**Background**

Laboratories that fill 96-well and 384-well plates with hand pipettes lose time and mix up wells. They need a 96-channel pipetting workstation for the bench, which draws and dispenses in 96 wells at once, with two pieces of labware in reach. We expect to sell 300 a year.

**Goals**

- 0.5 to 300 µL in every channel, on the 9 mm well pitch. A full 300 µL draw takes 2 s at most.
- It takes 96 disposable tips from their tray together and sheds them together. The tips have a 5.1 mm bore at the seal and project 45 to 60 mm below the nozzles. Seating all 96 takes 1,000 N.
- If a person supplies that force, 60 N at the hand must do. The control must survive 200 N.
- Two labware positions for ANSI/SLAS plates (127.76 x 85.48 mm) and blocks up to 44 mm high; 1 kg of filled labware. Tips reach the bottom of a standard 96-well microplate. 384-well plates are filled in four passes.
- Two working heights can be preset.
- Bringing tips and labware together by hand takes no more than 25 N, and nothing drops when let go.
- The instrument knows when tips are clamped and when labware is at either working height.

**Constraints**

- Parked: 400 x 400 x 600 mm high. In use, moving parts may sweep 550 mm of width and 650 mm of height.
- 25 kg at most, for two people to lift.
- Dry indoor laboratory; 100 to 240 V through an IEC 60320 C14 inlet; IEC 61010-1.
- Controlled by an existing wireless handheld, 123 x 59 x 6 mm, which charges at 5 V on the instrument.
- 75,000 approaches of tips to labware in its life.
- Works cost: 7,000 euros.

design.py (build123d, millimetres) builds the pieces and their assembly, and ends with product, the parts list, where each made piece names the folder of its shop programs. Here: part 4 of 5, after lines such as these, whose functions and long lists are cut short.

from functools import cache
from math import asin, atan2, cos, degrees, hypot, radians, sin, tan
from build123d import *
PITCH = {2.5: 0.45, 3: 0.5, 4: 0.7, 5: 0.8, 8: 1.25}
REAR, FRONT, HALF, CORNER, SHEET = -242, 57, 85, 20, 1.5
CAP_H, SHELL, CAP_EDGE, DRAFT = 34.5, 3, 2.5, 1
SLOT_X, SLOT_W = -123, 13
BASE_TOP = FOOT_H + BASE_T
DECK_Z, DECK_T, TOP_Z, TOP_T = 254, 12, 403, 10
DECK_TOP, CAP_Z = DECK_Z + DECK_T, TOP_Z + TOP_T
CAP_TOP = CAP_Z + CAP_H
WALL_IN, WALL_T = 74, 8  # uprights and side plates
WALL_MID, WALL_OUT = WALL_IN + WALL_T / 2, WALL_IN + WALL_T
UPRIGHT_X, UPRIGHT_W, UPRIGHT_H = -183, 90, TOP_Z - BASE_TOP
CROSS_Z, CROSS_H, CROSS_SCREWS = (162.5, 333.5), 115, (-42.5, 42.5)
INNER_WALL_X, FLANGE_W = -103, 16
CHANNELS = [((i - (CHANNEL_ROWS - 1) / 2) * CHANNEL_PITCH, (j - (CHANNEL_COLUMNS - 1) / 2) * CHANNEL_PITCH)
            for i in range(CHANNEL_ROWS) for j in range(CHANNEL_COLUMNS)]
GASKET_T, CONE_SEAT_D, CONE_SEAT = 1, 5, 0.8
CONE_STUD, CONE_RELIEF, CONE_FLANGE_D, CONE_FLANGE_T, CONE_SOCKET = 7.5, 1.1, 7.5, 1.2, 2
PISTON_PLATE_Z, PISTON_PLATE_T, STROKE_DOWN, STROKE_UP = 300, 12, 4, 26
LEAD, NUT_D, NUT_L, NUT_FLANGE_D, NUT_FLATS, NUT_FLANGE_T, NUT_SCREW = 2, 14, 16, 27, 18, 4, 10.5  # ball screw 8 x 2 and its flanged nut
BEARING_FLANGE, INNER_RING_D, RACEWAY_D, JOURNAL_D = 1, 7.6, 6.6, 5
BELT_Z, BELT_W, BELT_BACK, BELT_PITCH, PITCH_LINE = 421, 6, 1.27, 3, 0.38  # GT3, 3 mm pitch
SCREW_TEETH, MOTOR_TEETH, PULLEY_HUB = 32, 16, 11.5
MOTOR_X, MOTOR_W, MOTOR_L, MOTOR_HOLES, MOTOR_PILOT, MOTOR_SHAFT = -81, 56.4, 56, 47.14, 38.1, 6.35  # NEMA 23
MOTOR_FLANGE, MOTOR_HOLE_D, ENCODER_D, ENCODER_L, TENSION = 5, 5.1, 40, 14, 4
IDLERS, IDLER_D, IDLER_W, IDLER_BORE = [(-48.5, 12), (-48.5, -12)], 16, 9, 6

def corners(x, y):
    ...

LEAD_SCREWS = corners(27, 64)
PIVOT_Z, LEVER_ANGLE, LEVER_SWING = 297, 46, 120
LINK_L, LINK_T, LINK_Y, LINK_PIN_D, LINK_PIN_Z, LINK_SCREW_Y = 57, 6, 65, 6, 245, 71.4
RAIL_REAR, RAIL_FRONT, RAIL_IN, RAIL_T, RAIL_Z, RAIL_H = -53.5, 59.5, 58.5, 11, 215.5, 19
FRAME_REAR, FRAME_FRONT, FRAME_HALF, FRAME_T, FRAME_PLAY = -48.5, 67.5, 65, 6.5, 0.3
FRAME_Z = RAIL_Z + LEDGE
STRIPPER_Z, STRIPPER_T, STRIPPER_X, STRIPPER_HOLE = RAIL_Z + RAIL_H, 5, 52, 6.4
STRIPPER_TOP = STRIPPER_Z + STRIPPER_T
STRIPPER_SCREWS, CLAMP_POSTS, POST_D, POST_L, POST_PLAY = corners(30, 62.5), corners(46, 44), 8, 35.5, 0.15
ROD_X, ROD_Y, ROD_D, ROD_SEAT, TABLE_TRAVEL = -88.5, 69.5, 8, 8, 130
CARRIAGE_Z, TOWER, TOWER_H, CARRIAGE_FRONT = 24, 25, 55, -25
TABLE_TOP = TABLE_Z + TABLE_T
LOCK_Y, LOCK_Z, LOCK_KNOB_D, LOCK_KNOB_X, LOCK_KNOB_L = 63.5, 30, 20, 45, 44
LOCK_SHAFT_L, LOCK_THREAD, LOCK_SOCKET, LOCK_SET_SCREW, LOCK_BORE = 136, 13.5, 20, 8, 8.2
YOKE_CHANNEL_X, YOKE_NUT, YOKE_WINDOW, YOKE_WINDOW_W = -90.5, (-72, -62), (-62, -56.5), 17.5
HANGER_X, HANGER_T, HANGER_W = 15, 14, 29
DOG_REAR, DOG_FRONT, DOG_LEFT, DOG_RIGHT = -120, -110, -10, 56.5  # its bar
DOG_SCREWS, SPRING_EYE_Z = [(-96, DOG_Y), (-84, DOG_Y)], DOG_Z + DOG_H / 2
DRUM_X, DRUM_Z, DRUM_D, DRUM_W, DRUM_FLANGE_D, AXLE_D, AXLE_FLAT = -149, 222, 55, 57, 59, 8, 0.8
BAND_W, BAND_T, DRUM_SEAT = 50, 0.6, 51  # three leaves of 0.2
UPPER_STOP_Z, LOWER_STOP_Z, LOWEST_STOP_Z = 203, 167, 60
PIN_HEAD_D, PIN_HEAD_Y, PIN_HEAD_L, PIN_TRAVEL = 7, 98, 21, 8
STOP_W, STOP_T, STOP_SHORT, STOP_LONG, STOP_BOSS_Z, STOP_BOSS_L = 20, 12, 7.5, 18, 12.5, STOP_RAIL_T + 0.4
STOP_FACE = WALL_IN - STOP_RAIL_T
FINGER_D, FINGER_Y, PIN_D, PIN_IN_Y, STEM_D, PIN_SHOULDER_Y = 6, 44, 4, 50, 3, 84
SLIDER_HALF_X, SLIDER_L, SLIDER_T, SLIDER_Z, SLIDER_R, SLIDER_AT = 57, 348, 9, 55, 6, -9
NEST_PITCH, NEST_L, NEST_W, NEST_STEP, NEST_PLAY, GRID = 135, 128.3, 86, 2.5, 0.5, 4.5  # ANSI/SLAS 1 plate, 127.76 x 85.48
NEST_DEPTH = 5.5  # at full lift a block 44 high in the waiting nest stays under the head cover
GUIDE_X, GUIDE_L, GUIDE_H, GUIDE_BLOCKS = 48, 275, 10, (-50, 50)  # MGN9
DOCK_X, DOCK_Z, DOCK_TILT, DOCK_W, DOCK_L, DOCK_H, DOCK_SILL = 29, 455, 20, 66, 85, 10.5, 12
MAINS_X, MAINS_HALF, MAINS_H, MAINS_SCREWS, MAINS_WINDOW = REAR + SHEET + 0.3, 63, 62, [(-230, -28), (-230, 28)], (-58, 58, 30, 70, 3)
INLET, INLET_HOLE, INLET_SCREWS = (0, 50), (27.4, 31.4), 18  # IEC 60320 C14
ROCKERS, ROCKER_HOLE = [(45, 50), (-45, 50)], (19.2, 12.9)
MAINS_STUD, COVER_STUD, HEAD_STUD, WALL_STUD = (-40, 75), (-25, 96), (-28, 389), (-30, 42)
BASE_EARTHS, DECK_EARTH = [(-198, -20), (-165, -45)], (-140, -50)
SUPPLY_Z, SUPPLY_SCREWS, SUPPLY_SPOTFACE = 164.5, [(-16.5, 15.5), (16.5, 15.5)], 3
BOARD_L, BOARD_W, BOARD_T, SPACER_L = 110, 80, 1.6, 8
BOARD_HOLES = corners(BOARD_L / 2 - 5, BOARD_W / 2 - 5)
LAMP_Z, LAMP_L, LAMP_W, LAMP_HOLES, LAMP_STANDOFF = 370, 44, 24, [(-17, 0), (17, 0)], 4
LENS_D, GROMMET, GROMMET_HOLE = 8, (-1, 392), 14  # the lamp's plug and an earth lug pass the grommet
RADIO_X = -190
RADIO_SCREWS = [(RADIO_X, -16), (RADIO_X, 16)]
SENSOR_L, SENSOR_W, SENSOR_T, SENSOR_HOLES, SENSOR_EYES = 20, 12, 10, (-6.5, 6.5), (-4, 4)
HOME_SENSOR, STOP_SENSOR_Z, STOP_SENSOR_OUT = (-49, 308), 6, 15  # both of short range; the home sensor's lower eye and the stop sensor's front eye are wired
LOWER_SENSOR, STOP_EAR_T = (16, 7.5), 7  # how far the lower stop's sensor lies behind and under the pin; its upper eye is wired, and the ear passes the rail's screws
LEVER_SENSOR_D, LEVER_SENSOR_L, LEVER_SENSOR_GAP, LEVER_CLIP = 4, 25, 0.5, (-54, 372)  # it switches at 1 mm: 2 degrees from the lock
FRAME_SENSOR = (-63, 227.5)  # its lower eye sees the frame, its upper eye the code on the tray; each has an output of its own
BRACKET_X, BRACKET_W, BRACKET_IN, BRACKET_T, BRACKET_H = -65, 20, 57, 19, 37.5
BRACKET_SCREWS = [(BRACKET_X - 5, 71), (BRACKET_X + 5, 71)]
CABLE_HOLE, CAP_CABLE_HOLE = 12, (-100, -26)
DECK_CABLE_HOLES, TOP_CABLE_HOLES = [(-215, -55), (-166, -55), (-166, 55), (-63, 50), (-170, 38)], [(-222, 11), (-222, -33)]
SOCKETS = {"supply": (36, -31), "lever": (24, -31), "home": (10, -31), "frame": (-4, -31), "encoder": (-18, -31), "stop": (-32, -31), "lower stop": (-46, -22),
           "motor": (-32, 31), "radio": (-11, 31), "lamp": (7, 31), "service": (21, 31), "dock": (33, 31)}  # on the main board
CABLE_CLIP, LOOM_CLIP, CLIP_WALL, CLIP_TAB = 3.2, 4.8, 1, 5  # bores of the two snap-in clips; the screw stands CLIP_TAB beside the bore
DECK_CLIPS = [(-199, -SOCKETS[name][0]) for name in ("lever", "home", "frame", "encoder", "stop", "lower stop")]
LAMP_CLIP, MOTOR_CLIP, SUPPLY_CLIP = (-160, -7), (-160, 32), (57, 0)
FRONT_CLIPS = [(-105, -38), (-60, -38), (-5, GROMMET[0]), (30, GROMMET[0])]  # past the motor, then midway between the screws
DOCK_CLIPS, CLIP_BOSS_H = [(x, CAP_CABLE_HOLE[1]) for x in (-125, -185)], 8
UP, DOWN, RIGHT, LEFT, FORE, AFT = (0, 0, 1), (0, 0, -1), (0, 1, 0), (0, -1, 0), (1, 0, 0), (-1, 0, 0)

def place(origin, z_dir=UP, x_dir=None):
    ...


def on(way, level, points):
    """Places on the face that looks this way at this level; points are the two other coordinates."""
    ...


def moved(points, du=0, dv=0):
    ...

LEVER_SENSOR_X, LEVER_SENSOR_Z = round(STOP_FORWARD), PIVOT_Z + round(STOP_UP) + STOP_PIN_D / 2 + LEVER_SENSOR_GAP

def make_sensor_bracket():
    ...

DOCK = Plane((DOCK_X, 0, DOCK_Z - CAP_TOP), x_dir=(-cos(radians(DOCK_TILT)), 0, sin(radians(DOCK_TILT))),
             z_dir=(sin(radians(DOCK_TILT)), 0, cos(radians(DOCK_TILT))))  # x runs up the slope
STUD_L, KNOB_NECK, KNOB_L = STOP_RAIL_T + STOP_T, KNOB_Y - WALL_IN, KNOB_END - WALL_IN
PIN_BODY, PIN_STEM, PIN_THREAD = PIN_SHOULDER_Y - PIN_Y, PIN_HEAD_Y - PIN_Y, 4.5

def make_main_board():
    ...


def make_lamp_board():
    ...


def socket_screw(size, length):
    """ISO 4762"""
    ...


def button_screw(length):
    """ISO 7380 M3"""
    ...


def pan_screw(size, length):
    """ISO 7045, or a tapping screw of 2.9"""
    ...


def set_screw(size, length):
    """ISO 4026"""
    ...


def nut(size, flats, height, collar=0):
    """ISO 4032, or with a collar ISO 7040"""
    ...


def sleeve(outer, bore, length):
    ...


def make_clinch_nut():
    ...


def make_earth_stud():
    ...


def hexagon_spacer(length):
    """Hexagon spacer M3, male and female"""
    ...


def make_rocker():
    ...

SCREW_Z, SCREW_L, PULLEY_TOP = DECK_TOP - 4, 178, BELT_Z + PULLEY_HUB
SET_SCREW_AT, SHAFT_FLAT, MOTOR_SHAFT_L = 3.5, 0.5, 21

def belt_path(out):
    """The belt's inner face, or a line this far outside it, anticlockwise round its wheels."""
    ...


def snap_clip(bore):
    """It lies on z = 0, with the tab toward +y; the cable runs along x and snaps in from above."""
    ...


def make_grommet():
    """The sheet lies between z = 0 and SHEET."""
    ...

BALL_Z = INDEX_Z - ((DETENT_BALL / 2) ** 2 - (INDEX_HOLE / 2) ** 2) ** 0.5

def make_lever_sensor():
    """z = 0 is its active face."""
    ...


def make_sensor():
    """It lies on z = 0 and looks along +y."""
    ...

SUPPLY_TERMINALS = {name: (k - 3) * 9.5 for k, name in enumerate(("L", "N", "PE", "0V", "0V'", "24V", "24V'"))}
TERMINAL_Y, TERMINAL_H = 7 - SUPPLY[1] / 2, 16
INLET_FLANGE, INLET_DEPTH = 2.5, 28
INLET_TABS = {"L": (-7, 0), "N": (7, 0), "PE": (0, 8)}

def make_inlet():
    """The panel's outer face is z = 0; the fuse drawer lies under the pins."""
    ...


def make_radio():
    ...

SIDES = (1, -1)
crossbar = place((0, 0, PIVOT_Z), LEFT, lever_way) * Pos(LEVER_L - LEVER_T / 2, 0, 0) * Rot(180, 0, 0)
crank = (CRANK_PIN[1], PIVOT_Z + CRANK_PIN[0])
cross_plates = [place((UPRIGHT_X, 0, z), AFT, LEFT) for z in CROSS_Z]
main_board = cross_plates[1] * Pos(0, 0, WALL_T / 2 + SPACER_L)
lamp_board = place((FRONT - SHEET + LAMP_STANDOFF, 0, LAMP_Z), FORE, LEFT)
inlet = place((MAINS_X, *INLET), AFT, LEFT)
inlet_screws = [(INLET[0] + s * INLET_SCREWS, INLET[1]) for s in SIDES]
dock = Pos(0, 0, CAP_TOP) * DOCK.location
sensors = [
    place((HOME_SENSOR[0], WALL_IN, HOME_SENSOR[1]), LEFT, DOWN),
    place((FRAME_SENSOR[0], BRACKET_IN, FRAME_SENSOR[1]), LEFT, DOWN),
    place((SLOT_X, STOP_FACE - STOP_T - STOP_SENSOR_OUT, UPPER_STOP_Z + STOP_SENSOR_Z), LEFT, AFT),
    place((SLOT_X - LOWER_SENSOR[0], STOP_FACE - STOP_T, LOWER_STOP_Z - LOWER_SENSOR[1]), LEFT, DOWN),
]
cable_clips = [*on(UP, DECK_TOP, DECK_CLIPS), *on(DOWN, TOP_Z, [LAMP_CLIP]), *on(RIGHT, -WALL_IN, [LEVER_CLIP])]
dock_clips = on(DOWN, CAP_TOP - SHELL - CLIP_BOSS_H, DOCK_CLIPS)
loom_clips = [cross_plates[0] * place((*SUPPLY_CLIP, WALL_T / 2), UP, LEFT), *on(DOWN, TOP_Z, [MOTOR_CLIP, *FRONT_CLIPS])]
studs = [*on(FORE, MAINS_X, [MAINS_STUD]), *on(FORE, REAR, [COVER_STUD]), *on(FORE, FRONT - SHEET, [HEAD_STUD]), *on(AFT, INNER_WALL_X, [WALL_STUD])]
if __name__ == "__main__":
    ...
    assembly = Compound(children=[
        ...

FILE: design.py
        *[cross_plates[0] * at * socket_screw(3, 8) for at in on(DOWN, SUPPLY_SPOTFACE - WALL_T / 2, SUPPLY_SCREWS)],  # Supply screw
        main_board * make_main_board(),  # Main board-1
        *[at * hexagon_spacer(SPACER_L) for at in [main_board * Pos(*p, -SPACER_L) for p in BOARD_HOLES] + on(UP, CAP_Z, RADIO_SCREWS)],  # Spacer
        *[at * pan_screw(3, 6) for at in [main_board * Pos(*p, BOARD_T) for p in BOARD_HOLES] + on(UP, CAP_Z + SPACER_L + BOARD_T, RADIO_SCREWS)],  # Board screw
        Pos(RADIO_X, 0, CAP_Z + SPACER_L) * make_radio(),  # Radio-1
        lamp_board * make_lamp_board(),  # Lamp board-1
        *[lamp_board * Pos(*p, -LAMP_STANDOFF) * sleeve(4.2, 3, LAMP_STANDOFF) for p in LAMP_HOLES],  # Lamp standoff
        *[lamp_board * Pos(*p, BOARD_T) * pan_screw(3, 5) for p in LAMP_HOLES],  # Lamp screw
        inlet * make_inlet(),  # Inlet-1
        *[at * make_clinch_nut() for at in on(FORE, MAINS_X + SHEET, inlet_screws)],  # Inlet nut
        *[at * pan_screw(3, 6) for at in on(AFT, MAINS_X - INLET_FLANGE, inlet_screws)],  # Inlet screw
        place((MAINS_X, *ROCKERS[0]), AFT) * make_rocker(),  # Mains switch-1
        place((MAINS_X, *ROCKERS[1]), AFT) * make_rocker(),  # Service switch-1
        *[at * make_earth_stud() for at in studs],  # Earth stud
        *[at * Pos(0, 0, SHEET) * nut(4, 7, 3.2) for at in studs],  # Earth nut
        *[at * pan_screw(4, 8) for at in on(UP, BASE_TOP, BASE_EARTHS) + on(UP, DECK_TOP, [DECK_EARTH])],  # Earth screw
        place((FRONT - SHEET, *GROMMET), FORE) * make_grommet(),  # Grommet-1
        *[at * snap_clip(CABLE_CLIP) for at in cable_clips + dock_clips],  # Cable clip
        *[at * snap_clip(LOOM_CLIP) for at in loom_clips],  # Loom clip
        *[at * Pos(0, d / 2 + CLIP_TAB, 2 * CLIP_WALL) * button_screw(8) for d, ats in ((CABLE_CLIP, cable_clips), (LOOM_CLIP, loom_clips)) for at in ats],  # Clip screw
        *[at * Pos(0, CABLE_CLIP / 2 + CLIP_TAB, 2 * CLIP_WALL) * pan_screw(2.9, 9.5) for at in dock_clips],  # Cap clip screw
        Pos(BRACKET_X, BRACKET_IN, DECK_Z) * make_sensor_bracket(),  # Sensor bracket-1
        *[at * socket_screw(3, 20) for at in on(UP, DECK_TOP, BRACKET_SCREWS)],  # Bracket screw
        *[at * make_sensor() for at in [sensors[0], *sensors[2:]]],  # Sensor
        sensors[1] * make_sensor(),  # Frame sensor-1
        *[at * Pos(x, 0, SENSOR_T - 3) * socket_screw(3, 12) for at in sensors for x in SENSOR_HOLES],  # Sensor screw
        *[sensors[2] * Pos(x, 0, -STOP_SENSOR_OUT) * hexagon_spacer(STOP_SENSOR_OUT) for x in SENSOR_HOLES],  # Sensor spacer
        Pos(LEVER_SENSOR_X, -WALL_MID, LEVER_SENSOR_Z) * make_lever_sensor(),  # Lever sensor-1
        place((LEVER_SENSOR_X + LEVER_SENSOR_D / 2 + 12, -WALL_MID, PIVOT_Z), FORE) * set_screw(3, 12),  # Lever sensor screw-1
    ])

    def n(piece, *numbers):
        return [f"{piece}-{k}" for k in numbers]

    def first(piece, count):
        return n(piece, *range(1, count + 1))

    def made(name, material, finish, **more):
        return {name: {"folder": name.lower().replace(" ", "_"), "material": material, "finish": finish, **more}}

    def standard(name, *pieces):
        return {piece: {"bought": name} for piece in pieces}

    def unit(name, finish, grams, **more):
        return {"bought": name, "finish": finish, "grams": grams, **more}

    def thread(male, size, start, end):
        return {"male": male, "d": size, "pitch": PITCH[size], "from": list(start), "to": list(end)}

    def put(copies, way=None, travel=30):
        return {"put": [copies] if isinstance(copies, str) else copies, **({"from": list(way), "travel": travel} if way else {})}

    def put_flanks(piece, count, travel=30):
        """The first half of these copies comes from the right, the second from the left."""
        return [put(first(piece, count)[:count // 2], RIGHT, travel), put(first(piece, count)[count // 2:], LEFT, travel)]

    def built(group, steps, way, travel):
        return [{"group": group, "steps": steps}, put("@" + group, way, travel)]

    def cable(d, colour, *points, moving=None):
        """A cable through these corners, bent at four diameters; a moving body carries its first end."""
        spots, through = [Vector(p) for p in points], []
        ways = [(b - a).normalized() for a, b in zip(spots, spots[1:])]
        for corner, before, after in zip(spots[1:], ways, ways[1:]):
            reach = 3.6 * d * tan(radians(before.get_angle(after)) / 2)
            through += [(corner - before * reach, before), (corner + after * reach, after)]
        through = [(spots[0], ways[0]), *through, (spots[-1], ways[-1])]
        return {"d": d, "finish": colour + " plastic",
                "through": [[moving if moving and k < 3 else "frame", list(p), list(way)] for k, (p, way) in enumerate(through)]}

    def to_socket(name, x, z, pin=0):
        """The last corners of a cable that comes to a socket of the main board, or to one pin of it, from the height z."""
        u, v = SOCKETS[name][0] + pin, SOCKETS[name][1]
        return (x, -u, z), (x, -u, CROSS_Z[1] + v), (UPRIGHT_X - WALL_T / 2 - SPACER_L - BOARD_T - 6, -u, CROSS_Z[1] + v)

    def terminal(name, z=SUPPLY_Z + TERMINAL_Y):
        return UPRIGHT_X - WALL_T / 2 - TERMINAL_H - 1.2, -SUPPLY_TERMINALS[name], z

    def inlet_tab(name, x=MAINS_X + INLET_DEPTH):
        return x, INLET[0] - INLET_TABS[name][0], INLET[1] + INLET_TABS[name][1]

    def rocker_tab(k, side, x=MAINS_X + 17.1):
        return x, ROCKERS[k][0] + 3.5 * side, ROCKERS[k][1]

    def riser(dx, dy):
        """The corners of one wire of the loom that runs up the lower cross plate and through the deck."""
        x, y = DECK_CABLE_HOLES[0]
        return ((loom_x - 5 + dx, loom_y + dy, 122), (loom_x + dx, loom_y + dy, 145), (loom_x + dx, loom_y + dy, 200),
                (x + dx, y + dy, 235), (x + dx, y + dy, 275))

    def front_run(dy):
        """The corners of one of the two leads that come in by the grommet and run back through the front clips."""
        _, (rear, aside), (_, middle), (front, _) = FRONT_CLIPS
        x = rear + 9 - dy * tan(radians(22.5))
        return (front + 6, middle + dy, loom_run), (x + middle - aside, middle + dy, loom_run), (x, aside + dy, loom_run), (FRONT_CLIPS[0][0] - 13, aside + dy, loom_run)

    def side_steps(k, name, inward):
        outward = (0, -inward[1], 0)
        return [put(f"Side plate-{k}"), put(f"Pivot bush-{k}", inward), put(f"{name} strip-1", outward), put(f"Thrust pin-{k}", outward),
                put(n("Strip screw", 2 * k - 1, 2 * k), inward),
                *built(f"{name.lower()} crank", [put(f"{name} eccentric-1"), put(f"Lever stop-{k}", outward), put(f"Lever stop screw-{k}", inward)], inward, 40),
                put(f"Link-{k}", inward, 15), put(f"Crank clip-{k}", AFT, 15)]

    def rings(bearing, *numbers):
        return n(f"{bearing} outer", *numbers) + n(f"{bearing} inner", *numbers)

    ALU, STAINLESS, STEEL_SHEET, ABS = "aluminium 6061-T6", "stainless steel 303", "steel DC01", "ABS V0"
    WHITE, GREY, SILVER = "#d9ddd8 paint", "#77787c paint", "aluminium"
    COUNT, CLAMP_TRAVEL = len(CHANNELS), 6.9
    BELT_TEETH = round(belt_path(PITCH_LINE).length / BELT_PITCH)
    LEAD_UNIT = "ball screw 8 x 2 with flanged nut 14 x 16, without backlash, preloaded to 80 N, ends machined"
    BEARING_UNIT, DECK_BEARING_UNIT = "flanged ball bearing F625ZZ 5x16x5", "flanged ball bearing F695ZZ 5x13x4"
    MOTOR_UNIT, GUIDE_UNIT = "stepper motor NEMA 23, 1.8 deg, 1 N m, 24 V 2 A, with 1000-line encoder 5 V", "linear guide MGN9, 275 long, with two blocks"
    # The balance spring bends to 800 MPa, for over 100,000 lifts.
    PLUNGER_UNIT, SPRING_UNIT = "spring ball plunger M8, 6 N", "laminated constant-force spring 3 x 50 x 0.2, coiled to 48, 15 N"
    # At the band the damper gives 100 N s/m: let go, the table sinks at 0.05 m/s, and at 0.15 m/s with its payload. Both adapters add 0.016 m/s.
    DAMPER_UNIT = "one-way rotary disc damper, 0.16 N m at 20 rpm, D-bore 8"
    TO_LOWEST, SLIDER_ENDS = LOWEST_STOP_Z - LOWER_STOP_Z, (-NEST_PITCH / 2 - SLIDER_AT, NEST_PITCH / 2 - SLIDER_AT)
    STOP_GAP = UPPER_STOP_Z - LOWER_STOP_Z - 2 * STOP_SHORT
    lever_under = tuple(crossbar.y_axis.direction * -1)
    dock_out = tuple(DOCK.z_dir)
    dock_in = tuple(DOCK.z_dir * -1)
    lift = CABLE_CLIP / 2 + CLIP_WALL
    deck_run, lamp_run, dock_run, loom_run = DECK_TOP + lift, TOP_Z - lift, CAP_TOP - SHELL - CLIP_BOSS_H - lift, TOP_Z - LOOM_CLIP / 2 - CLIP_WALL
    earth_run, lever_run, stop_run = BASE_TOP + 1.5, lift - WALL_IN, STOP_FACE - STOP_T - STOP_SENSOR_OUT - SENSOR_T / 2
    lower_back, lower_run, lower_z = SLOT_X - LOWER_SENSOR[0] - SENSOR_W / 2, STOP_FACE - STOP_T - SENSOR_T / 2, LOWER_STOP_Z - LOWER_SENSOR[1]
    loom_x, loom_y = UPRIGHT_X - WALL_T / 2 - LOOM_CLIP / 2 - CLIP_WALL, -SUPPLY_CLIP[0]

    product = {
        "name": "96-channel pipetting workstation with two-position slider",
        "yearly": 300,
        "pieces": {
            **made("Base", ALU, "#85878a paint"),
            **made("Upright", ALU, SILVER), **made("Cross plate", ALU, SILVER), **made("Deck", ALU, SILVER),
            **made("Side plate", ALU, SILVER), **made("Top plate", ALU, SILVER), **made("Sensor bracket", ALU, SILVER),
            **made("Standoff", STAINLESS, "stainless steel"),
            **made("Column cover", STEEL_SHEET, WHITE), **made("Head cover", STEEL_SHEET, WHITE), **made("Inner wall", STEEL_SHEET, "#1b2a72 paint"),
            **made("Mains panel", "galvanised steel DX51D", "zinc steel"),
            **made("Cap", ABS, "#d9ddd8 plastic"), **made("Dock hump", ABS, "#d9ddd8 plastic"), **made("Front panel", ABS, "#d9ddd8 plastic"),
            **made("Dock frame", ABS, "#77787c plastic"),
            **made("Panel bar", ALU, SILVER), **made("Lamp lens", "acrylic", "clear"),
            **made("Right strip", ALU, SILVER), **made("Left strip", ALU, SILVER),
            **made("Cylinder block", ALU, SILVER), **made("Seal plate", ALU, SILVER), **made("Piston plate", ALU, SILVER),
            **made("Cone gasket", "silicone", "white rubber"), **made("Cone", STAINLESS, "stainless steel", threads=[thread(True, 4, (0, 0, CONE_SEAT + CONE_RELIEF), (0, 0, CONE_STUD))]),
            **made("Piston", "stainless steel 316", "stainless steel"), **made("Piston retainer", ALU, SILVER), **made("Piston mat", "silicone", "white rubber"),
            **made("Pressure ring", "acetal (POM)", "white plastic"), **made("Seal spring", "stainless steel 304", "stainless steel"),
            **made("Idler sleeve", STAINLESS, "stainless steel"), **made("Bearing spacer", STAINLESS, "stainless steel"),
            **made("Lever stop", "alloy steel 42CrMo4", "blackened steel"), **made("Brake washer", "stainless steel 304", "stainless steel"), **made("Guard", "PC V0", "clear"),
            **made("Lever arm", ALU, GREY), **made("Crossbar", ALU, GREY), **made("Hub key", "alloy steel 42CrMo4", "blackened steel"),
            **made("Right eccentric", "alloy steel 42CrMo4", "blackened steel"), **made("Left eccentric", "alloy steel 42CrMo4", "blackened steel"),
            **made("Link", "phosphor bronze", "bronze"), **made("Right rail", ALU, SILVER), **made("Left rail", ALU, SILVER),
            **made("Stripper plate", "stainless steel 304", "stainless steel"), **made("Clamp post", STAINLESS, "stainless steel"),
            **made("Clamp spring", "stainless steel 304", "stainless steel"), **made("Loading frame", ALU, SILVER),
            **made("Guide rod", "hardened shaft steel", "chrome"), **made("Carriage", ALU, SILVER), **made("Bush spacer", ALU, SILVER),
            **made("Table", ALU, SILVER), **made("Slider", ALU, SILVER), **made("Glide bar", "acetal (POM)", "black plastic"),
            **made("Index strip", "stainless steel 304", "stainless steel"), **made("Dog", ALU, SILVER), **made("Adapter", ALU, SILVER),
            **made("Lock hanger", ALU, SILVER), **made("Clamp shoe", "brass C360", "brass"),
            **made("Clamp yoke", "phosphor bronze", "blackened steel", threads=[thread(False, 8, *[(x, LOCK_Y, LOCK_Z - CARRIAGE_Z) for x in reversed(YOKE_NUT)])]),

            **made("Lock shaft", STAINLESS, "stainless steel",
                   threads=[thread(True, 8, (0, 0, 0), (0, 0, LOCK_THREAD)), thread(True, 8, (0, 0, LOCK_SHAFT_L - LOCK_SOCKET), (0, 0, LOCK_SHAFT_L))]),
            **made("Lock knob", STAINLESS, "stainless steel", threads=[thread(False, 8, (0, 0, 0), (0, 0, LOCK_SOCKET))]),
            **made("Drum", "acetal (POM)", "white plastic"), **made("Drum axle", STAINLESS, "stainless steel"),
            **made("Stop rail", "stainless steel 304", "stainless steel"),
            **made("Stop block", ALU, SILVER, threads=[thread(False, 8, (0, 0, 0), (0, -STOP_T, 0))]),
            **made("Lower block", ALU, SILVER, threads=[thread(False, 8, (0, 0, 0), (0, -STOP_T, 0))]),
            **made("Upper knob", STAINLESS, "stainless steel", threads=[thread(True, 8, (0, 0, -2.5), (0, 0, -STUD_L))]),
            **made("Lower knob", STAINLESS, "stainless steel", threads=[thread(True, 8, (0, 0, -2.5), (0, 0, -STUD_L))]),
            **made("Knob cap", "acrylic", "#1b2a82 plastic"),
            **made("Stop pin", STAINLESS, "stainless steel", threads=[thread(True, 3, (0, 0, PIN_STEM), (0, 0, PIN_STEM + PIN_THREAD))]),
            **made("Pin head", STAINLESS, "stainless steel", threads=[thread(False, 3, (0, 0, 0), (0, 0, PIN_THREAD + 1.5))]),
            **made("Main board", "FR4", "green plastic"), **made("Lamp board", "FR4", "green plastic"),

            **standard("ISO4762 M4x20", "Base screw", "Deck screw", "Top screw", "Block screw", "Idler screw"),
            **standard("ISO4762 M4x12", "Upright screw", "Rod screw", "Table screw", "Hanger screw", "Wall top screw"), **standard("ISO4762 M5x16", "Motor screw"),
            **standard("ISO4762 M4x10", "Stripper screw", "Stop rail screw"), "Hub screw": {"bought": "ISO4762 M4x10", "finish": "stainless steel"},
            **standard("ISO4762 M4x8", "Wall screw", "Mains screw"),
            **standard("ISO4762 M3x20", "Bracket screw", "Dog screw"), **standard("ISO4762 M3x16", "Crossbar screw"), **standard("ISO4762 M3x14", "Strip screw", "Retainer screw"),
            **standard("ISO4762 M3x12", "Sensor screw"), **standard("ISO4762 M3x10", "Nut screw"),
            **standard("ISO4762 M3x8", "Guide rail screw", "Supply screw"), **standard("ISO4762 M2.5x8", "Panel screw"),
            **standard("ISO7380 M3x6", "Index screw"), **standard("ISO7380 M3x8", "Clip screw"),
            **standard("ISO10642 M4x10", "Lever stop screw"), **standard("ISO10642 M3x12", "Post screw"),
            **standard("ISO10642 M3x10", "Glide screw", "Seal screw"), **standard("ISO10642 M3x6", "Guide block screw"),
            **standard("ISO7045 M4x10", "Cover screw"), **standard("ISO7045 M4x8", "Band screw", "Earth screw"),
            **standard("ISO7045 M3x8", "Front screw", "Bar screw", "Guard screw"), **standard("ISO7045 M3x6", "Board screw", "Inlet screw"), **standard("ISO7045 M3x5", "Lamp screw"),
            **standard("TAPPING 2.9x13", "Hump screw", "Dock screw", "Damper screw"), **standard("TAPPING 2.9x9.5", "Cap clip screw"),
            **standard("ISO4026 M4x8", "Rod set screw"), **standard("ISO4026 M4x6", "Knob screw"),
            **standard("ISO4026 M3x12", "Lever sensor screw"), **standard("ISO4026 M3x5", "Pulley screw"), **standard("ISO4026 M3x4", "Link screw"),
            **standard("ISO7040 M5", "Preload nut"), **standard("ISO4032 M5", "Motor nut"), **standard("ISO4032 M4", "Earth nut"), **standard("CLINCH M3", "Inlet nut"),
            **standard("STUD M4x8", "Earth stud"), **standard("STANDOFF M3x4", "Lamp standoff"), **standard("DIN6799 6", "Crank clip", "Drum clip", "Stop clip", "Lock clip"),
            **standard("ISO2338 4x16", "Base dowel", "Deck dowel", "Side dowel", "Top dowel"), **standard("ISO2338 3x10", "Seal dowel"), **standard("ISO2338 2.5x5", "Thrust pin"),
            **standard("ISO2338 6x18", "Magnet pin"), **standard("ISO2338 3x16", "Frame pin"), **standard("MAGNET 5x5", "Frame magnet"),
            **standard("SWITCH rocker", "Mains switch", "Service switch"),
            "Cone ring": {"bought": "ORING 3.5x1", "material": "rubber FKM"},
            "Piston seal": {"bought": "ORING 4x1.5", "material": "rubber FKM"},  # 60 Shore A
            "Pin ring": {"bought": "ORING 5.5x1", "material": "rubber NBR"},

            "Foot": unit("rubber foot 22 x 6 with M5 stud", "black rubber", 5, material="rubber", threads=[thread(True, 5, (0, 0, 0), (0, 0, 8))]),
            "Buffer": unit("rubber buffer 8 x 3.5 with M3 stud", "black rubber", 1, material="rubber", threads=[thread(True, 3, (0, 0, 0), (0, 0, 5))]),
            "Table pad": unit("rubber washer 8.2 x 16 x 1", "black rubber", 0.2, material="rubber NBR"),
            "Keeper washer": unit("large washer 4.3 x 12 x 1", "blackened steel", 0.8), "Keeper screw": {"bought": "ISO7045 M4x8", "finish": "blackened steel"},
            "Piston bush": unit("sintered bronze bush 8 x 10 x 12", "bronze", 2.3, material="sintered bronze"),
            "Post bush": unit("sintered bronze bush 8 x 10 x 12", "bronze", 2.3, material="sintered bronze"),
            "Pivot bush": unit("flanged bronze bush 12 x 14 x 17", "bronze", 6.5, material="phosphor bronze"),
            "Ball bushing": unit("linear ball bushing LM8UU 8 x 15 x 24", "steel", 16),
            "Bearing outer": unit(BEARING_UNIT, "steel", 4.1), "Bearing inner": unit(BEARING_UNIT, "steel", 1.2),
            "Deck bearing outer": unit(DECK_BEARING_UNIT, "steel", 1.9), "Deck bearing inner": unit(DECK_BEARING_UNIT, "steel", 0.8),
            "Link pin": unit("dowel pin with pulling thread ISO 8735 6 x 16", "steel", 3),
            "Hub spring": unit("disc spring DIN 2093 C 25, 25 x 12.2 x 0.7", "blackened steel", 2, material="spring steel", flexible=True),
            "Preload spring": unit("disc spring DIN 2093 B 10, 10 x 5.2 x 0.4", "blackened steel", 0.2, material="spring steel", flexible=True),
            "Thrust washer": unit("bronze thrust washer 12 x 24 x 1.5, with pin hole", "bronze", 4, material="phosphor bronze"),
            "Wall spacer": unit("spacer sleeve 4.3 x 6 x 4", "brass", 0.5),
            "Damper case": unit(DAMPER_UNIT, "zinc steel", 24), "Damper rotor": unit(DAMPER_UNIT, "black plastic", 6),
            "Lead screw": unit(LEAD_UNIT, "steel", 52, threads=[thread(True, 5, (0, 0, PULLEY_TOP - 1 - SCREW_Z), (0, 0, SCREW_L))]),
            "Lead nut": unit(LEAD_UNIT, "steel", 20),
            "Screw pulley": unit(f"timing pulley GT3, 3 mm pitch, {SCREW_TEETH} teeth, bore 5", SILVER, 20,
                                 threads=[thread(False, 3, (8, 0, SET_SCREW_AT), (JOURNAL_D / 2, 0, SET_SCREW_AT))]),
            "Motor pulley": unit(f"timing pulley GT3, 3 mm pitch, {MOTOR_TEETH} teeth, bore 6.35", SILVER, 7,
                                 threads=[thread(False, 3, (8, 0, SET_SCREW_AT), (MOTOR_SHAFT / 2, 0, SET_SCREW_AT))]),
            "Idler": unit("flanged idler pulley of bearing polymer 16 x 9, bore 6", "black plastic", 3),
            "Belt": unit(f"timing belt GT3, 3 mm pitch, 6 wide, {BELT_TEETH} teeth", "black rubber", 9, material="rubber CR", flexible=True),
            "Motor": unit(MOTOR_UNIT, "black paint", 520),
            "Motor rotor": unit(MOTOR_UNIT, "steel", 220),
            "Cable clip": unit("snap-in cable clip 3.2, nylon", "white plastic", 0.5, material="PA6"),
            "Loom clip": unit("snap-in cable clip 4.8, nylon", "white plastic", 0.6, material="PA6"),
            "Grommet": unit("rubber grommet for a hole of 14 in sheet of 1.5", "black rubber", 0.6, material="rubber"),
            "Guide rail": unit(GUIDE_UNIT, "stainless steel", 104),
            "Guide block": unit(GUIDE_UNIT, "stainless steel", 16, threads=[thread(False, 3, (*p, 0), (*p, 3.2)) for p in corners(7.5, 5)]),
            "Plunger body": unit(PLUNGER_UNIT, "stainless steel", 3, threads=[thread(True, 8, (0, 0, 0.3), (0, 0, -11))]),
            "Plunger ball": unit(PLUNGER_UNIT, "stainless steel", 0.5),
            "Spring coil": unit(SPRING_UNIT, "stainless steel", 62, material="stainless spring steel 301", flexible=True),
            "Spring band": unit(SPRING_UNIT, "stainless steel", 42, material="stainless spring steel 301", flexible=True),
            "Supply": unit("enclosed power supply 100-240 V AC to 24 V 4.5 A", "zinc steel", 340,
                           threads=[thread(False, 3, (*p, 0), (*p, 4)) for p in moved(SUPPLY_SCREWS, dv=CROSS_Z[0] - SUPPLY_Z)]),
            "Inlet": unit("mains inlet IEC 60320 C14 with fuse F 3 A 250 V", "black plastic", 18),
            "Radio": unit("wireless LAN module 3.3 V 1 W with serial port", "blue plastic", 6),
            "Dock plug": unit("charging plug for a handheld, 5 V", "white plastic", 2),
            "Sensor": unit("convergent reflective optical sensor 5 V, range 4 mm, two eyes with an output each", "black plastic", 4),
            "Frame sensor": unit("convergent reflective optical sensor 5 V, range 22 mm, two eyes with an output each", "black plastic", 4),
            "Lever sensor": unit("inductive proximity sensor 4 x 25, 5 V, range 1 mm", "stainless steel", 2),
            "Sensor spacer": unit("hexagon spacer M3 x 15, male and female", "brass", 3,
                                  threads=[thread(True, 3, (0, 0, 0), (0, 0, -6)), thread(False, 3, (0, 0, STOP_SENSOR_OUT), (0, 0, STOP_SENSOR_OUT - 6))]),
            "Spacer": unit("hexagon spacer M3 x 8, male and female", "brass", 1.5,
                           threads=[thread(True, 3, (0, 0, 0), (0, 0, -6)), thread(False, 3, (0, 0, SPACER_L), (0, 0, SPACER_L - 6))]),
        },
        "bodies": {
            "frame": ["Base-1"],
            "pistons": ["Piston plate-1", *first("Piston", COUNT), "Piston mat-1", "Piston retainer-1", *first("Retainer screw", 6), *first("Piston bush", 2),
                        *first("Lead nut", 4), *first("Nut screw", 8)],
            **{f"screw {k}": [*[f"{piece}-{k}" for piece in ("Lead screw", "Screw pulley", "Pulley screw", "Preload nut", "Deck bearing inner")],
                              *n("Bearing inner", k, k + 4), *n("Bearing spacer", k, k + 4), *n("Preload spring", k, k + 4)] for k in range(1, 5)},
            "rotor": ["Motor rotor-1", "Motor pulley-1", "Pulley screw-5"],
            "right idler": ["Idler-1"], "left idler": ["Idler-2"],
            "lever": [*first("Lever arm", 2), *first("Hub key", 2), *first("Hub screw", 2), "Crossbar-1", *first("Crossbar screw", 4),
                      "Right eccentric-1", "Left eccentric-1", *first("Lever stop", 2), *first("Lever stop screw", 2), *first("Crank clip", 2),
                      *first("Hub spring", 4), *first("Brake washer", 2)],
            "right link": ["Link-1"], "left link": ["Link-2"],
            "clamp": ["Stripper plate-1", "Right rail-1", "Left rail-1", *first("Link pin", 2), *first("Frame pin", 2), *first("Stripper screw", 4),
                      *first("Clamp post", 4), *first("Post screw", 4), *first("Link screw", 2), *first("Magnet pin", 2)],
            "loading frame": ["Loading frame-1", *first("Frame magnet", 2)],
            "table": ["Carriage-1", *first("Ball bushing", 4), "Bush spacer-1", "Table-1", *first("Table screw", 4), "Lock hanger-1", *first("Hanger screw", 2),
                      "Clamp yoke-1", "Clamp shoe-1", "Dog-1", *first("Dog screw", 2), "Band screw-1", *first("Guide block", 2), *first("Guide block screw", 8),
                      "Glide bar-1", *first("Glide screw", 2), "Plunger body-1"],
            "lock": ["Lock shaft-1", "Lock clip-1", "Lock knob-1", "Knob screw-1"],
            "slider": ["Slider-1", "Guide rail-1", *first("Guide rail screw", 6), *first("Buffer", 2), "Index strip-1", *first("Index screw", 2)],
            "right adapter": ["Adapter-1"], "left adapter": ["Adapter-2"],
            "detent": ["Plunger ball-1"],
            "drum": ["Drum-1", "Spring coil-1", "Damper case-1", *first("Damper screw", 2)],
            "upper stop": ["Stop block-1", "Keeper washer-1", "Keeper screw-1", "Sensor-2", *first("Sensor spacer", 2), *n("Sensor screw", 5, 6)],
            "upper knob": ["Upper knob-1", "Knob cap-1"],
            "lower stop": ["Lower block-1", "Keeper washer-2", "Keeper screw-2", "Sensor-3", *n("Sensor screw", 7, 8)],
            "lower knob": ["Lower knob-1"], "stop pin": ["Stop pin-1", "Pin ring-1", "Pin head-1"],
        },
        # Hub, pulley, knob, crossbar, link, stop, idler and keeper screws, the ball plunger and the pin head are set in thread lock, which no join names
        "joins": [
            *[[pin, "Piston plate-1", "press"] for pin in first("Piston bush", 2)],
            *[[pin, "Cylinder block-1", "press"] for pin in first("Seal dowel", 2)],
            *[[pin, "Stripper plate-1", "press"] for pin in first("Magnet pin", 2)],
            *[[pin, "Base-1", "press"] for pin in first("Base dowel", 4)],
            *[[pin, "Deck-1", "press"] for pin in first("Side dowel", 4) + first("Post bush", 4) + first("Deck bearing outer", 4)],
            # The inner rings are a push fit, and the screw floats in the deck's. The nut is set half a turn past touching: two disc springs
            # then press the upper two together with 190 N, and the seals lift a screw with 120 N at most, so that it has no end play.
            *[[part, "Top plate-1", "press"] for part in first("Bearing outer", 8) + first("Top dowel", 2)],
            *[[f"Deck dowel-{k}", f"Upright-{(k + 1) // 2}", "press"] for k in range(1, 5)],
            *[[f"Pivot bush-{k}", f"Side plate-{k}", "press"] for k in (1, 2)],
            ["Frame pin-1", "Right rail-1", "press"], ["Frame pin-2", "Left rail-1", "press"],
            ["Thrust pin-1", "Right strip-1", "press"], ["Thrust pin-2", "Left strip-1", "press"],
            *[[magnet, "Loading frame-1", "glue"] for magnet in first("Frame magnet", 2)],
            *[[bushing, "Carriage-1", "glue"] for bushing in first("Ball bushing", 4)],  # retaining compound: a press fit would close them on the rods
            *[[part, "Mains panel-1", "press"] for part in ["Earth stud-1", *first("Inlet nut", 2)]],
            *[[part, "Head cover-1", "press"] for part in ["Earth stud-3", *first("Lamp standoff", 2)]],
            ["Earth stud-2", "Column cover-1", "press"], ["Earth stud-4", "Inner wall-1", "press"],
            ["Mains switch-1", "Mains panel-1", "snap"], ["Service switch-1", "Mains panel-1", "snap"],
            ["Spring coil-1", "Drum-1", "clamp"],
            ["Knob cap-1", "Upper knob-1", "glue"], ["Lamp lens-1", "Front panel-1", "glue"], ["Dock plug-1", "Dock frame-1", "glue"],
        ],
        "joints": [
            {"name": "pistons", "type": "slide", "on": "frame", "moves": "pistons", "at": [0, 0, PISTON_PLATE_Z], "axis": UP, "range": [-STROKE_DOWN, STROKE_UP]},
            *[{"name": f"screw {k}", "type": "hinge", "on": "frame", "moves": f"screw {k}", "at": [*p, TOP_Z], "axis": UP} for k, p in enumerate(LEAD_SCREWS, 1)],
            {"name": "rotor", "type": "hinge", "on": "frame", "moves": "rotor", "at": [MOTOR_X, 0, TOP_Z], "axis": UP},
            *[{"name": name, "type": "hinge", "on": "frame", "moves": name, "at": [*p, BELT_Z], "axis": UP} for name, p in zip(("right idler", "left idler"), IDLERS)],
            # Each pair of hub springs presses with 580 N on the bronze washer and on the bush's flange: 2.3 N m of friction against 1.3 N m
            # of weight and springs, and still 1.7 N m after 0.5 mm of wear.
            # Locked, the tips' load keeps the lever on its stop: the crank stands past its dead centre.
            {"name": "lever", "type": "hinge", "on": "frame", "moves": "lever", "at": [0, 0, PIVOT_Z], "axis": RIGHT, "range": [0, LEVER_SWING],
             "holds_by": ["Brake washer-1", "Thrust washer-1"]},
            *[{"name": name, "type": "hinge", "on": "lever", "moves": name, "at": [crank[0], s * LINK_Y, crank[1]], "axis": RIGHT}
              for name, s in (("right link", 1), ("left link", -1))],
            {"name": "clamp", "type": "slide", "on": "frame", "moves": "clamp", "at": [0, 0, STRIPPER_Z], "axis": UP},
            # Two magnets draw the frame home with about 5 N.
            {"name": "loading frame", "type": "slide", "on": "clamp", "moves": "loading frame", "at": [0, 0, FRAME_Z], "axis": FORE,
             "range": [0, RAIL_FRONT - FRAME_REAR], "comes_out": True, "after": {"lever": LEVER_SWING}},
            {"name": "table", "type": "slide", "on": "frame", "moves": "table", "at": [ROD_X, 0, TABLE_TOP], "axis": UP, "range": [0, TABLE_TRAVEL],
             "after": {"lock": 180}, "holds_by": ["Clamp shoe-1", "Guide rod-2"]},
            {"name": "lock", "type": "screw", "on": "table", "moves": "lock", "at": [HANGER_X, LOCK_Y, LOCK_Z], "axis": FORE, "pitch": PITCH[8], "range": [0, 360]},
            {"name": "slider", "type": "slide", "on": "table", "moves": "slider", "at": [GUIDE_X, 0, SLIDER_Z], "axis": RIGHT, "range": list(SLIDER_ENDS),
             "holds_by": ["Plunger ball-1", "Index strip-1"]},
            # The adapters lie loose in their nests.
            *[{"name": name, "type": "slide", "on": "slider", "moves": name, "at": [0, SLIDER_AT + s * NEST_PITCH / 2, SLIDER_Z + SLIDER_T - NEST_DEPTH], "axis": UP,
               "range": [0, NEST_DEPTH], "comes_out": True} for name, s in (("right adapter", 1), ("left adapter", -1))],
            {"name": "detent", "type": "slide", "on": "table", "moves": "detent", "at": [0, 0, BALL_Z], "axis": UP, "range": [-1, 0]},
            # Coil and band are one strip, which turns the drum as the table moves
            {"name": "drum", "type": "hinge", "on": "frame", "moves": "drum", "at": [DRUM_X, 0, DRUM_Z], "axis": RIGHT},
            {"name": "upper stop", "type": "slide", "on": "frame", "moves": "upper stop", "at": [SLOT_X, STOP_FACE, UPPER_STOP_Z], "axis": UP,
             "range": [TO_LOWEST - STOP_GAP, 0], "after": {"upper knob": 180, "lower knob": 180, "lower stop": TO_LOWEST}, "holds_by": ["Upper knob-1", "Stop rail-1"]},
            {"name": "lower stop", "type": "slide", "on": "frame", "moves": "lower stop", "at": [SLOT_X, STOP_FACE, LOWER_STOP_Z], "axis": UP,
             "range": [TO_LOWEST, STOP_GAP], "after": {"lower knob": 180}, "holds_by": ["Lower knob-1", "Stop rail-1"]},
            *[{"name": f"{name} knob", "type": "screw", "on": f"{name} stop", "moves": f"{name} knob", "at": [SLOT_X, STOP_FACE, z], "axis": RIGHT,
               "pitch": PITCH[8], "range": [0, 360 * STOP_T / PITCH[8]], "comes_out": True} for name, z in (("upper", UPPER_STOP_Z), ("lower", LOWER_STOP_Z))],
            {"name": "stop pin", "type": "slide", "on": "lower knob", "moves": "stop pin", "at": [SLOT_X, PIN_SHOULDER_Y, LOWER_STOP_Z], "axis": RIGHT,
             "range": [-PIN_TRAVEL, 0], "holds_by": ["Pin ring-1", "Lower knob-1"]},
        ],
        "stops": [
            {"joint": "pistons", "at": -STROKE_DOWN, "between": ["Piston plate-1", "Stop clip-1"]},
            {"joint": "pistons", "at": STROKE_UP, "between": ["Piston plate-1", "Stop clip-3"]},
            *[{"joint": "lever", "at": at, "between": ["Lever stop-1", "Side plate-1"]} for at in (0, LEVER_SWING)],
            {"joint": "loading frame", "at": 0, "between": ["Loading frame-1", "Frame pin-1"]},
            {"joint": "table", "at": 0, "between": ["Carriage-1", "Table pad-1"]},
            {"joint": "table", "at": TABLE_TRAVEL, "between": ["Dog-1", "Upper knob-1"]},
            {"joint": "lock", "at": 360, "between": ["Lock clip-1", "Clamp yoke-1"]},
            {"joint": "slider", "at": SLIDER_ENDS[0], "between": ["Buffer-2", "Glide bar-1"]},
            {"joint": "slider", "at": SLIDER_ENDS[1], "between": ["Buffer-1", "Glide bar-1"]},
            {"joint": "right adapter", "at": 0, "between": ["Adapter-1", "Slider-1"]},
            {"joint": "left adapter", "at": 0, "between": ["Adapter-2", "Slider-1"]},
            {"joint": "upper stop", "at": 0, "between": ["Stop block-1", "Stop rail-1"]},
            {"joint": "upper stop", "at": TO_LOWEST - STOP_GAP, "between": ["Stop block-1", "Lower block-1"]},
            {"joint": "lower stop", "at": TO_LOWEST, "between": ["Lower block-1", "Stop rail-1"]},
            {"joint": "lower stop", "at": STOP_GAP, "between": ["Lower block-1", "Stop block-1"]},
            {"joint": "stop pin", "at": 0, "between": ["Stop pin-1", "Lower knob-1"]},
            {"joint": "stop pin", "at": -PIN_TRAVEL, "between": ["Pin head-1", "Lower knob-1"]},
        ],
        "loops": [{"between": [name, "clamp"], "at": [0, s * LINK_Y, LINK_PIN_Z], "axis": RIGHT} for name, s in (("right link", 1), ("left link", -1))],
        "couples": [
            {"follows": "screw 1", "drive": "pistons", "ratio": -360 / LEAD, "between": ["Lead screw-1", "Lead nut-1"], "unit": True},
            *[{"follows": f"screw {k}", "drive": "screw 1", "between": [f"Screw pulley-{k}", "Screw pulley-1"], "belt": "Belt-1"} for k in (2, 3, 4)],
            {"follows": "rotor", "drive": "screw 1", "between": ["Motor pulley-1", "Screw pulley-1"], "belt": "Belt-1"},
            *[{"follows": name, "drive": "screw 1", "between": [f"Idler-{k}", "Screw pulley-1"], "belt": "Belt-1", "crossed": True}
              for k, name in ((1, "right idler"), (2, "left idler"))],
        ],
        "followers": [{"joint": "detent", "between": ["Plunger ball-1", "Index strip-1"], "toward": 1}],
        "springs": [
            *[{"copy": f"Clamp spring-{k}", "from": ["clamp", [*p, STRIPPER_TOP]], "to": ["frame", [*p, DECK_Z]]} for k, p in enumerate(CLAMP_POSTS, 1)],
            {"copy": "Spring band-1", "from": ["table", [DOG_REAR - BAND_T, 0, SPRING_EYE_Z]], "to": ["drum", [DOG_REAR - BAND_T, 0, DRUM_Z]]},
        ],
        # At 0.66 A peak the motor gives 0.23 N m at rest and 0.13 N m at 15 mm/s: through 2:1 into a lead of 2 mm, less 0.08 N m of drag in nuts,
        # bearings and belt, 1070 N and 510 N. The driver is set so low that a stall harms neither the stop clips nor the bearings; the belt then pulls 30 N.
        # In fluorinated grease the 96 seals drag 160 N, and 480 N after standing; the nuts keep their preload up to 900 N.
        # Without power the seals hold the pistons' 11 N of weight. The encoder shows a lost step.
        "drives": [{"joint": "pistons", "by": ["Motor-1", "Motor rotor-1"], "rated": 450, "peak": 1050, "speed": 15, "brake": False}],
        "tools": [{"on": "Slider-1", "at": [0, SLIDER_AT, SLIDER_Z + SLIDER_T], "payload_kg": 1}],
        "carries": [{"on": ["Slider-1"], "newtons": 10}],
        # Mains, 100-240 V, 3 A fuse: inlet, mains switch (it cuts the drive), supply.
        # Earth: inlet, mains panel, base; from there to the supply, the column cover, the inner wall and the deck, and on to the head cover.
        # Each earth lead ends in a ring lug on a toothed washer, which are left off
        # 24 V, 4.5 A from the supply: J1 of the main board, for the DRV8825 driver, which feeds the motor (0.66 A peak a phase) from J2.
        # 5 V, 1.5 A from the board's converter: the five sensors (J3 to J6 and J13; J5 has a line for each eye), the encoder (J12), the dock (J10) and the 3.3 V regulator.
        # 3.3 V, 0.5 A: the microcontroller, the radio (J7), the service switch (J9) and the status lamp (J8).
        # No lead has slack in the drive. The lamp's lead and the head cover's earth lie in clips under the top plate, and are connected outside
        # that cover, behind the front panel. The dock's lead is clipped under the cap, and is unplugged at the main board to lift the cap.
        # Only the column cover's earth has a loop, behind the supply, to lay that cover aside.
        "cables": [
            cable(2, "brown", inlet_tab("L"), inlet_tab("L", -196), rocker_tab(0, -1, -196), rocker_tab(0, -1)),
            cable(2, "brown", rocker_tab(0, 1), rocker_tab(0, 1, -204.2), (-204.2, 48.5, 68), terminal("L", 88), terminal("L")),
            cable(2, "blue", inlet_tab("N"), inlet_tab("N", -198), (-198, -7, 64), terminal("N", 84), terminal("N")),
            cable(2, "green", inlet_tab("PE"), inlet_tab("PE", -204), (-204, -20, 72), (-218, MAINS_STUD[0] + 3, 75), (MAINS_X + 6, MAINS_STUD[0] + 3, 75)),
            cable(2, "green", (MAINS_X + 6, MAINS_STUD[0], 72), (-205, MAINS_STUD[0], 72), (*BASE_EARTHS[0], 45), (*BASE_EARTHS[0], BASE_TOP + 4)),
            cable(2, "green", (BASE_EARTHS[0][0], BASE_EARTHS[0][1] + 5, earth_run), (-192, 12, earth_run), (-192, 12, 78), terminal("PE", 92), terminal("PE")),
            cable(2, "green", (BASE_EARTHS[0][0], BASE_EARTHS[0][1] - 5, earth_run), (-202, -69, earth_run), (-202, -69, 92), (-228, -62, 112), (-228, -50, 190),
                  (-228, COVER_STUD[0] + 3, 190), (-228, COVER_STUD[0] + 3, COVER_STUD[1]), (REAR + 6, COVER_STUD[0] + 3, COVER_STUD[1])),
            cable(2, "green", (BASE_EARTHS[1][0] + 5, BASE_EARTHS[1][1], earth_run), (-145, -45, earth_run), (-128, WALL_STUD[0] - 3, WALL_STUD[1]),
                  (INNER_WALL_X - 6, WALL_STUD[0] - 3, WALL_STUD[1])),
            cable(2, "green", (*BASE_EARTHS[1], BASE_TOP + 4), (*BASE_EARTHS[1], 60), (*DECK_CABLE_HOLES[1], 90), (*DECK_CABLE_HOLES[1], 277),
                  (DECK_EARTH[0] - 4, DECK_EARTH[1], 277), (DECK_EARTH[0] - 4, DECK_EARTH[1], DECK_TOP + 2.5)),
            cable(2, "green", (FRONT + 4.5, HEAD_STUD[0] + 3, HEAD_STUD[1]), (FRONT + 4.5, GROMMET[0] - 1.3, GROMMET[1]), *front_run(-1.3),
                  (*DECK_EARTH, 375), (*DECK_EARTH, DECK_TOP + 4)),
            cable(2, "red", terminal("24V"), terminal("24V", 94), (loom_x - 5, loom_y + 1, 94), *riser(0, 1), *to_socket("supply", -215, 290, -2)),
            cable(2, "black", terminal("0V'"), terminal("0V'", 90), (loom_x - 5, loom_y - 1, 90), *riser(0, -1), *to_socket("supply", -218, 290, 2)),
            *[cable(1.4, "grey", rocker_tab(1, s), rocker_tab(1, s, -212), (loom_x - 5 + 1.4 * s, loom_y - 4, 84), *riser(1.4 * s, 0), (-222 + s, -52, 300),
                    *to_socket("service", -222 + s, 345, -s)) for s in SIDES],
            cable(4.5, "black", (MOTOR_X - MOTOR_W / 2, 0, TOP_Z - MOTOR_L + 6), (-120, 0, TOP_Z - MOTOR_L + 6), (-143, MOTOR_CLIP[1], loom_run), *to_socket("motor", -224, loom_run)),
            cable(3, "black", (MOTOR_X - ENCODER_D / 2, 0, TOP_Z - MOTOR_L - ENCODER_L / 2), (-130, 0, TOP_Z - MOTOR_L - ENCODER_L / 2),
                  (-160, DECK_CLIPS[3][1], deck_run), *to_socket("encoder", -218, deck_run)),
            cable(3, "grey", (RADIO_X - 15, 0, CAP_Z + 11), (*TOP_CABLE_HOLES[0], CAP_Z + 11), *to_socket("radio", -222, 380)[1:]),
            cable(3, "white", *[tuple((dock * Pos(DOCK_SILL / 2 + 1, 0, z)).position) for z in (4, -8.5)], (CAP_CABLE_HOLE[0] + 8, CAP_CABLE_HOLE[1], CAP_TOP + 1.9),
                  (DOCK_CLIPS[0][0] + 11, DOCK_CLIPS[0][1], dock_run), (DOCK_CLIPS[1][0] - 9, DOCK_CLIPS[1][1], dock_run), *to_socket("dock", -222, dock_run)),
            cable(2.6, "grey", (FRONT + 5.7, 0, LAMP_Z + 11), (FRONT + 5.7, 0, GROMMET[1]), *front_run(-GROMMET[0]),
                  (LAMP_CLIP[0] + 12, LAMP_CLIP[1], lamp_run), *to_socket("lamp", -218, lamp_run)),
            cable(3, "grey", (LEVER_SENSOR_X, -WALL_MID, LEVER_SENSOR_Z + LEVER_SENSOR_L), (LEVER_SENSOR_X, -WALL_MID, LEVER_CLIP[1]), (-25, -WALL_MID, LEVER_CLIP[1]),
                  (-40, lever_run, LEVER_CLIP[1]), (-88, lever_run, LEVER_CLIP[1]), (-88, -62, 290), (-110, DECK_CLIPS[0][1], deck_run), *to_socket("lever", -218, deck_run)),
            cable(3, "grey", (HOME_SENSOR[0] - SENSOR_W / 2, 69, HOME_SENSOR[1]), (-75, 69, HOME_SENSOR[1]), (-150, DECK_CLIPS[1][1], deck_run + 5),
                  (-180, DECK_CLIPS[1][1], deck_run), *to_socket("home", -218, deck_run)),
            cable(3, "grey", (FRAME_SENSOR[0], 50, FRAME_SENSOR[1] + SENSOR_L / 2), (FRAME_SENSOR[0], 50, 280), (-100, 25, 280), (-150, DECK_CLIPS[2][1], deck_run),
                  *to_socket("frame", -218, deck_run)),
            cable(3, "grey", (SLOT_X - SENSOR_L / 2, stop_run, UPPER_STOP_Z + STOP_SENSOR_Z), (-144, stop_run, UPPER_STOP_Z + STOP_SENSOR_Z), (-144, stop_run, 130),
                  (*DECK_CABLE_HOLES[4], 130), (*DECK_CABLE_HOLES[4], deck_run), (-186, DECK_CLIPS[4][1], deck_run), *to_socket("stop", -218, deck_run), moving="upper stop"),
            cable(3, "grey", (lower_back, lower_run, lower_z), (lower_back - 13.5, lower_run, lower_z), (-143, 42, 80), (*DECK_CABLE_HOLES[2], 80),
                  (*DECK_CABLE_HOLES[2], deck_run), (-186, DECK_CLIPS[5][1], deck_run), *to_socket("lower stop", -218, deck_run), moving="lower stop"),
        ],
        "order": [
            put("Base-1"), put(first("Base dowel", 4), UP), put(first("Table pad", 2), UP), put(first("Earth screw", 2), UP), put("Upright-2", UP),
            *built("right upright", [
                put("Upright-1"), put("Stop rail-1", LEFT), put(first("Stop rail screw", 3), LEFT), put(["Stop block-1", "Lower block-1"], LEFT),
                put(first("Keeper washer", 2), RIGHT), put(first("Keeper screw", 2), RIGHT), put(first("Sensor spacer", 2), LEFT), put(n("Sensor", 2, 3), LEFT),
                put(n("Sensor screw", 5, 6, 7, 8), LEFT)], UP, 30),
            put(first("Base screw", 6), DOWN), put(first("Foot", 4), DOWN),
            *built("supply", [put("Cross plate-1"), put("Supply-1", AFT), put(first("Supply screw", 2), FORE), put("Loom clip-1", AFT), put("Clip screw-9", AFT)], AFT, 70),
            *built("controller", [put("Cross plate-2"), put(first("Spacer", 4), AFT), put("Main board-1", AFT), put(first("Board screw", 4), AFT)], AFT, 70),
            *built("balance", [
                put("Drum axle-1"), put("Drum-1", RIGHT, 110), put(["Damper case-1", "Damper rotor-1"], LEFT, 50), put(first("Damper screw", 2), LEFT),
                put(first("Drum clip", 2), AFT, 30), {"put": ["Spring coil-1"], "in_place": "wound"}], UP, 220),
            *built("head", [
                put("Deck-1"), put(first("Side dowel", 4) + first("Post bush", 4), UP), put(rings("Deck bearing", 1, 2, 3, 4), UP), put("Earth screw-3", UP),
                put(first("Cable clip", 6), UP), put(first("Clip screw", 6), UP),
                *built("block", [
                    put("Cylinder block-1"), put("Cone gasket-1", DOWN), put(first("Cone", COUNT), DOWN, 10), put(first("Cone ring", COUNT), DOWN, 6),
                    put(first("Seal dowel", 2), UP), put(first("Piston seal", COUNT), UP, 12), put(first("Pressure ring", COUNT), UP, 12),
                    put(first("Seal spring", COUNT), UP, 12), put("Seal plate-1", UP), put(first("Seal screw", 6), UP)], DOWN, 50),
                put(first("Block screw", 4), UP),
                *built("frame sensor", [put("Sensor bracket-1"), put("Frame sensor-1", LEFT), put(n("Sensor screw", 3, 4), LEFT)], DOWN, 30),
                put(first("Bracket screw", 2), UP), put(first("Standoff", 4), UP), put("Stop clip-1", FORE, 15), put("Stop clip-2", AFT, 15),
                *built("right side", [*side_steps(1, "Right", LEFT), put("Sensor-1", LEFT), put(n("Sensor screw", 1, 2), LEFT)], UP, 170),
                *built("left side", [*side_steps(2, "Left", RIGHT), put("Lever sensor-1", UP), put("Lever sensor screw-1", FORE),
                                     put("Cable clip-8", RIGHT), put("Clip screw-8", RIGHT)], UP, 170),
                put(first("Deck screw", 10), DOWN),
                *built("cage", [
                    put("Stripper plate-1"), put(first("Magnet pin", 2), DOWN), put(["Right rail-1", "Left rail-1"], DOWN), put(first("Frame pin", 2), DOWN),
                    put(first("Stripper screw", 4), UP), put(first("Clamp post", 4), UP), put(first("Post screw", 4), DOWN), put(first("Clamp spring", 4), UP, 40)], DOWN, 60),
                *put_flanks("Link pin", 2), put(first("Link screw", 2), FORE, 10),
                *built("piston unit", [
                    put("Piston plate-1"), put(first("Piston bush", 2), UP), put(first("Piston", COUNT), UP, 60),
                    put("Piston mat-1", UP), put("Piston retainer-1", UP), put(first("Retainer screw", 6), UP),
                    put(first("Lead nut", 4) + first("Lead screw", 4), UP, 60), put(first("Nut screw", 8), UP)], UP, 150),
                put("Stop clip-3", FORE, 15), put("Stop clip-4", AFT, 15),
            ], FORE, 110),
            *put_flanks("Deck dowel", 4), *put_flanks("Upright screw", 16),
            *built("inner wall", [put("Inner wall-1"), put("Earth stud-4", FORE), put("Earth nut-4", AFT)], FORE, 20),
            put(first("Wall screw", 2), UP), *[{"put": [copy], "path": [[0, 0, -14], [0, -150, 0]]} for copy in ("Wall spacer-2", "Wall top screw-2")],
            put("Wall spacer-1", DOWN), put("Wall top screw-1", DOWN),
            *built("table", [
                put("Carriage-1"), put(n("Ball bushing", 1, 2), UP, 60), put("Bush spacer-1", UP, 35), put(n("Ball bushing", 3, 4), UP),
                put("Table-1", UP), put(first("Table screw", 4), DOWN), put("Lock hanger-1", DOWN), put(first("Hanger screw", 2), UP),
                *built("yoke", [put("Clamp yoke-1"), put("Clamp shoe-1", UP, 20)], DOWN, 20), put("Lock shaft-1", FORE, 150), put("Lock clip-1", DOWN, 15),
                put("Glide bar-1", UP), put(first("Glide screw", 2), UP),
                *built("slider", [
                    put("Slider-1"), put(["Guide rail-1", *first("Guide block", 2)], DOWN), put(first("Guide rail screw", 6), DOWN),
                    put("Index strip-1", DOWN), put(first("Index screw", 2) + first("Buffer", 2), DOWN)], UP, 40),
                put(first("Guide block screw", 8), DOWN), put(["Plunger body-1", "Plunger ball-1"], DOWN),
                put("Lock knob-1", FORE, 35), put("Knob screw-1", DOWN, 12),
            ], FORE, 200),
            put(first("Guide rod", 2), UP, 260), put(first("Rod screw", 2), DOWN), *put_flanks("Rod set screw", 2),
            put("Dog-1", AFT, 170), put(first("Dog screw", 2), UP),
            {"put": ["Spring band-1"], "in_place": "wound"}, put("Band screw-1", AFT),  # the band is drawn off its coil
            put("Guard-1", AFT, 70), put(first("Guard screw", 2), AFT),
            *built("mains", [
                put("Mains panel-1"), put(first("Inlet nut", 2), FORE), put("Earth stud-1", AFT), put("Earth nut-1", FORE),
                put(["Inlet-1", "Mains switch-1", "Service switch-1"], AFT, 35), put(first("Inlet screw", 2), AFT)], UP, 20),
            *[{"put": [f"Mains screw-{k}"], "path": [[0, 0, 10], [0, 41 * side, 0], [-30, 0, 0]]} for k, side in ((1, -1), (2, 1))],
            put(n("Bearing spacer", 1, 2, 3, 4), UP, 45), put(n("Preload spring", 1, 2, 3, 4), UP, 45),
            put(n("Preload spring", 5, 6, 7, 8), UP, 45), put(n("Bearing spacer", 5, 6, 7, 8), UP, 45),
            *built("top", [
                put("Top plate-1"), put(first("Top dowel", 2), DOWN), put(rings("Bearing", 1, 2, 3, 4), DOWN),
                *built("motor", [put(["Motor-1", "Motor rotor-1"]), put("Motor pulley-1", UP), put("Pulley screw-5", AFT, 15)], DOWN, 30),
                put(first("Motor screw", 4), UP), put(first("Motor nut", 4), DOWN, 70),
                put(["Cable clip-7", *n("Loom clip", 2, 3, 4, 5, 6)], DOWN), put(n("Clip screw", 7, 10, 11, 12, 13, 14), DOWN),
                put(n("Spacer", 5, 6), UP), put("Radio-1", UP), put(n("Board screw", 5, 6), UP)], UP, 100),
            put(first("Top screw", 14), UP), put(rings("Bearing", 5, 6, 7, 8), UP, 40),
            put(first("Screw pulley", 4), UP), put(first("Preload nut", 4), UP),
            put(n("Pulley screw", 1, 4), RIGHT, 20), put(n("Pulley screw", 2, 3), LEFT, 20),
            put(first("Idler sleeve", 2), UP), put(first("Idler", 2), UP), put(first("Idler screw", 2), UP),
            {"put": ["Belt-1"], "in_place": "wound"},  # the endless belt is laid on from above, with the motor slid forward

            *built("cap", [
                put("Dock hump-1"), *built("dock", [put("Dock frame-1"), put("Dock plug-1", dock_in, 15)], dock_out, 60), put(first("Dock screw", 2), dock_in, 15),
                put("Cap-1", DOWN), put(first("Hump screw", 4), DOWN), put(n("Cable clip", 9, 10), DOWN), put(first("Cap clip screw", 2), DOWN)], UP, 45),
            *built("head cover", [
                put("Head cover-1"), put(first("Lamp standoff", 2), AFT), put("Earth stud-3", AFT), put("Grommet-1", FORE, 10), put("Panel bar-1", FORE),
                put(first("Bar screw", 2), AFT), put("Lamp board-1", FORE), put(first("Lamp screw", 2), FORE)], FORE, 130),
            put(first("Front screw", 2), FORE), put("Earth nut-3", FORE),
            *built("column cover", [put("Column cover-1"), put("Earth stud-2", AFT), put("Earth nut-2", FORE)], AFT, 190),
            *put_flanks("Cover screw", 12),
            *built("front panel", [put("Front panel-1"), put("Lamp lens-1", AFT)], FORE, 20), *put_flanks("Panel screw", 2),
            put("Upper knob-1", RIGHT, 45), put("Knob cap-1", RIGHT),
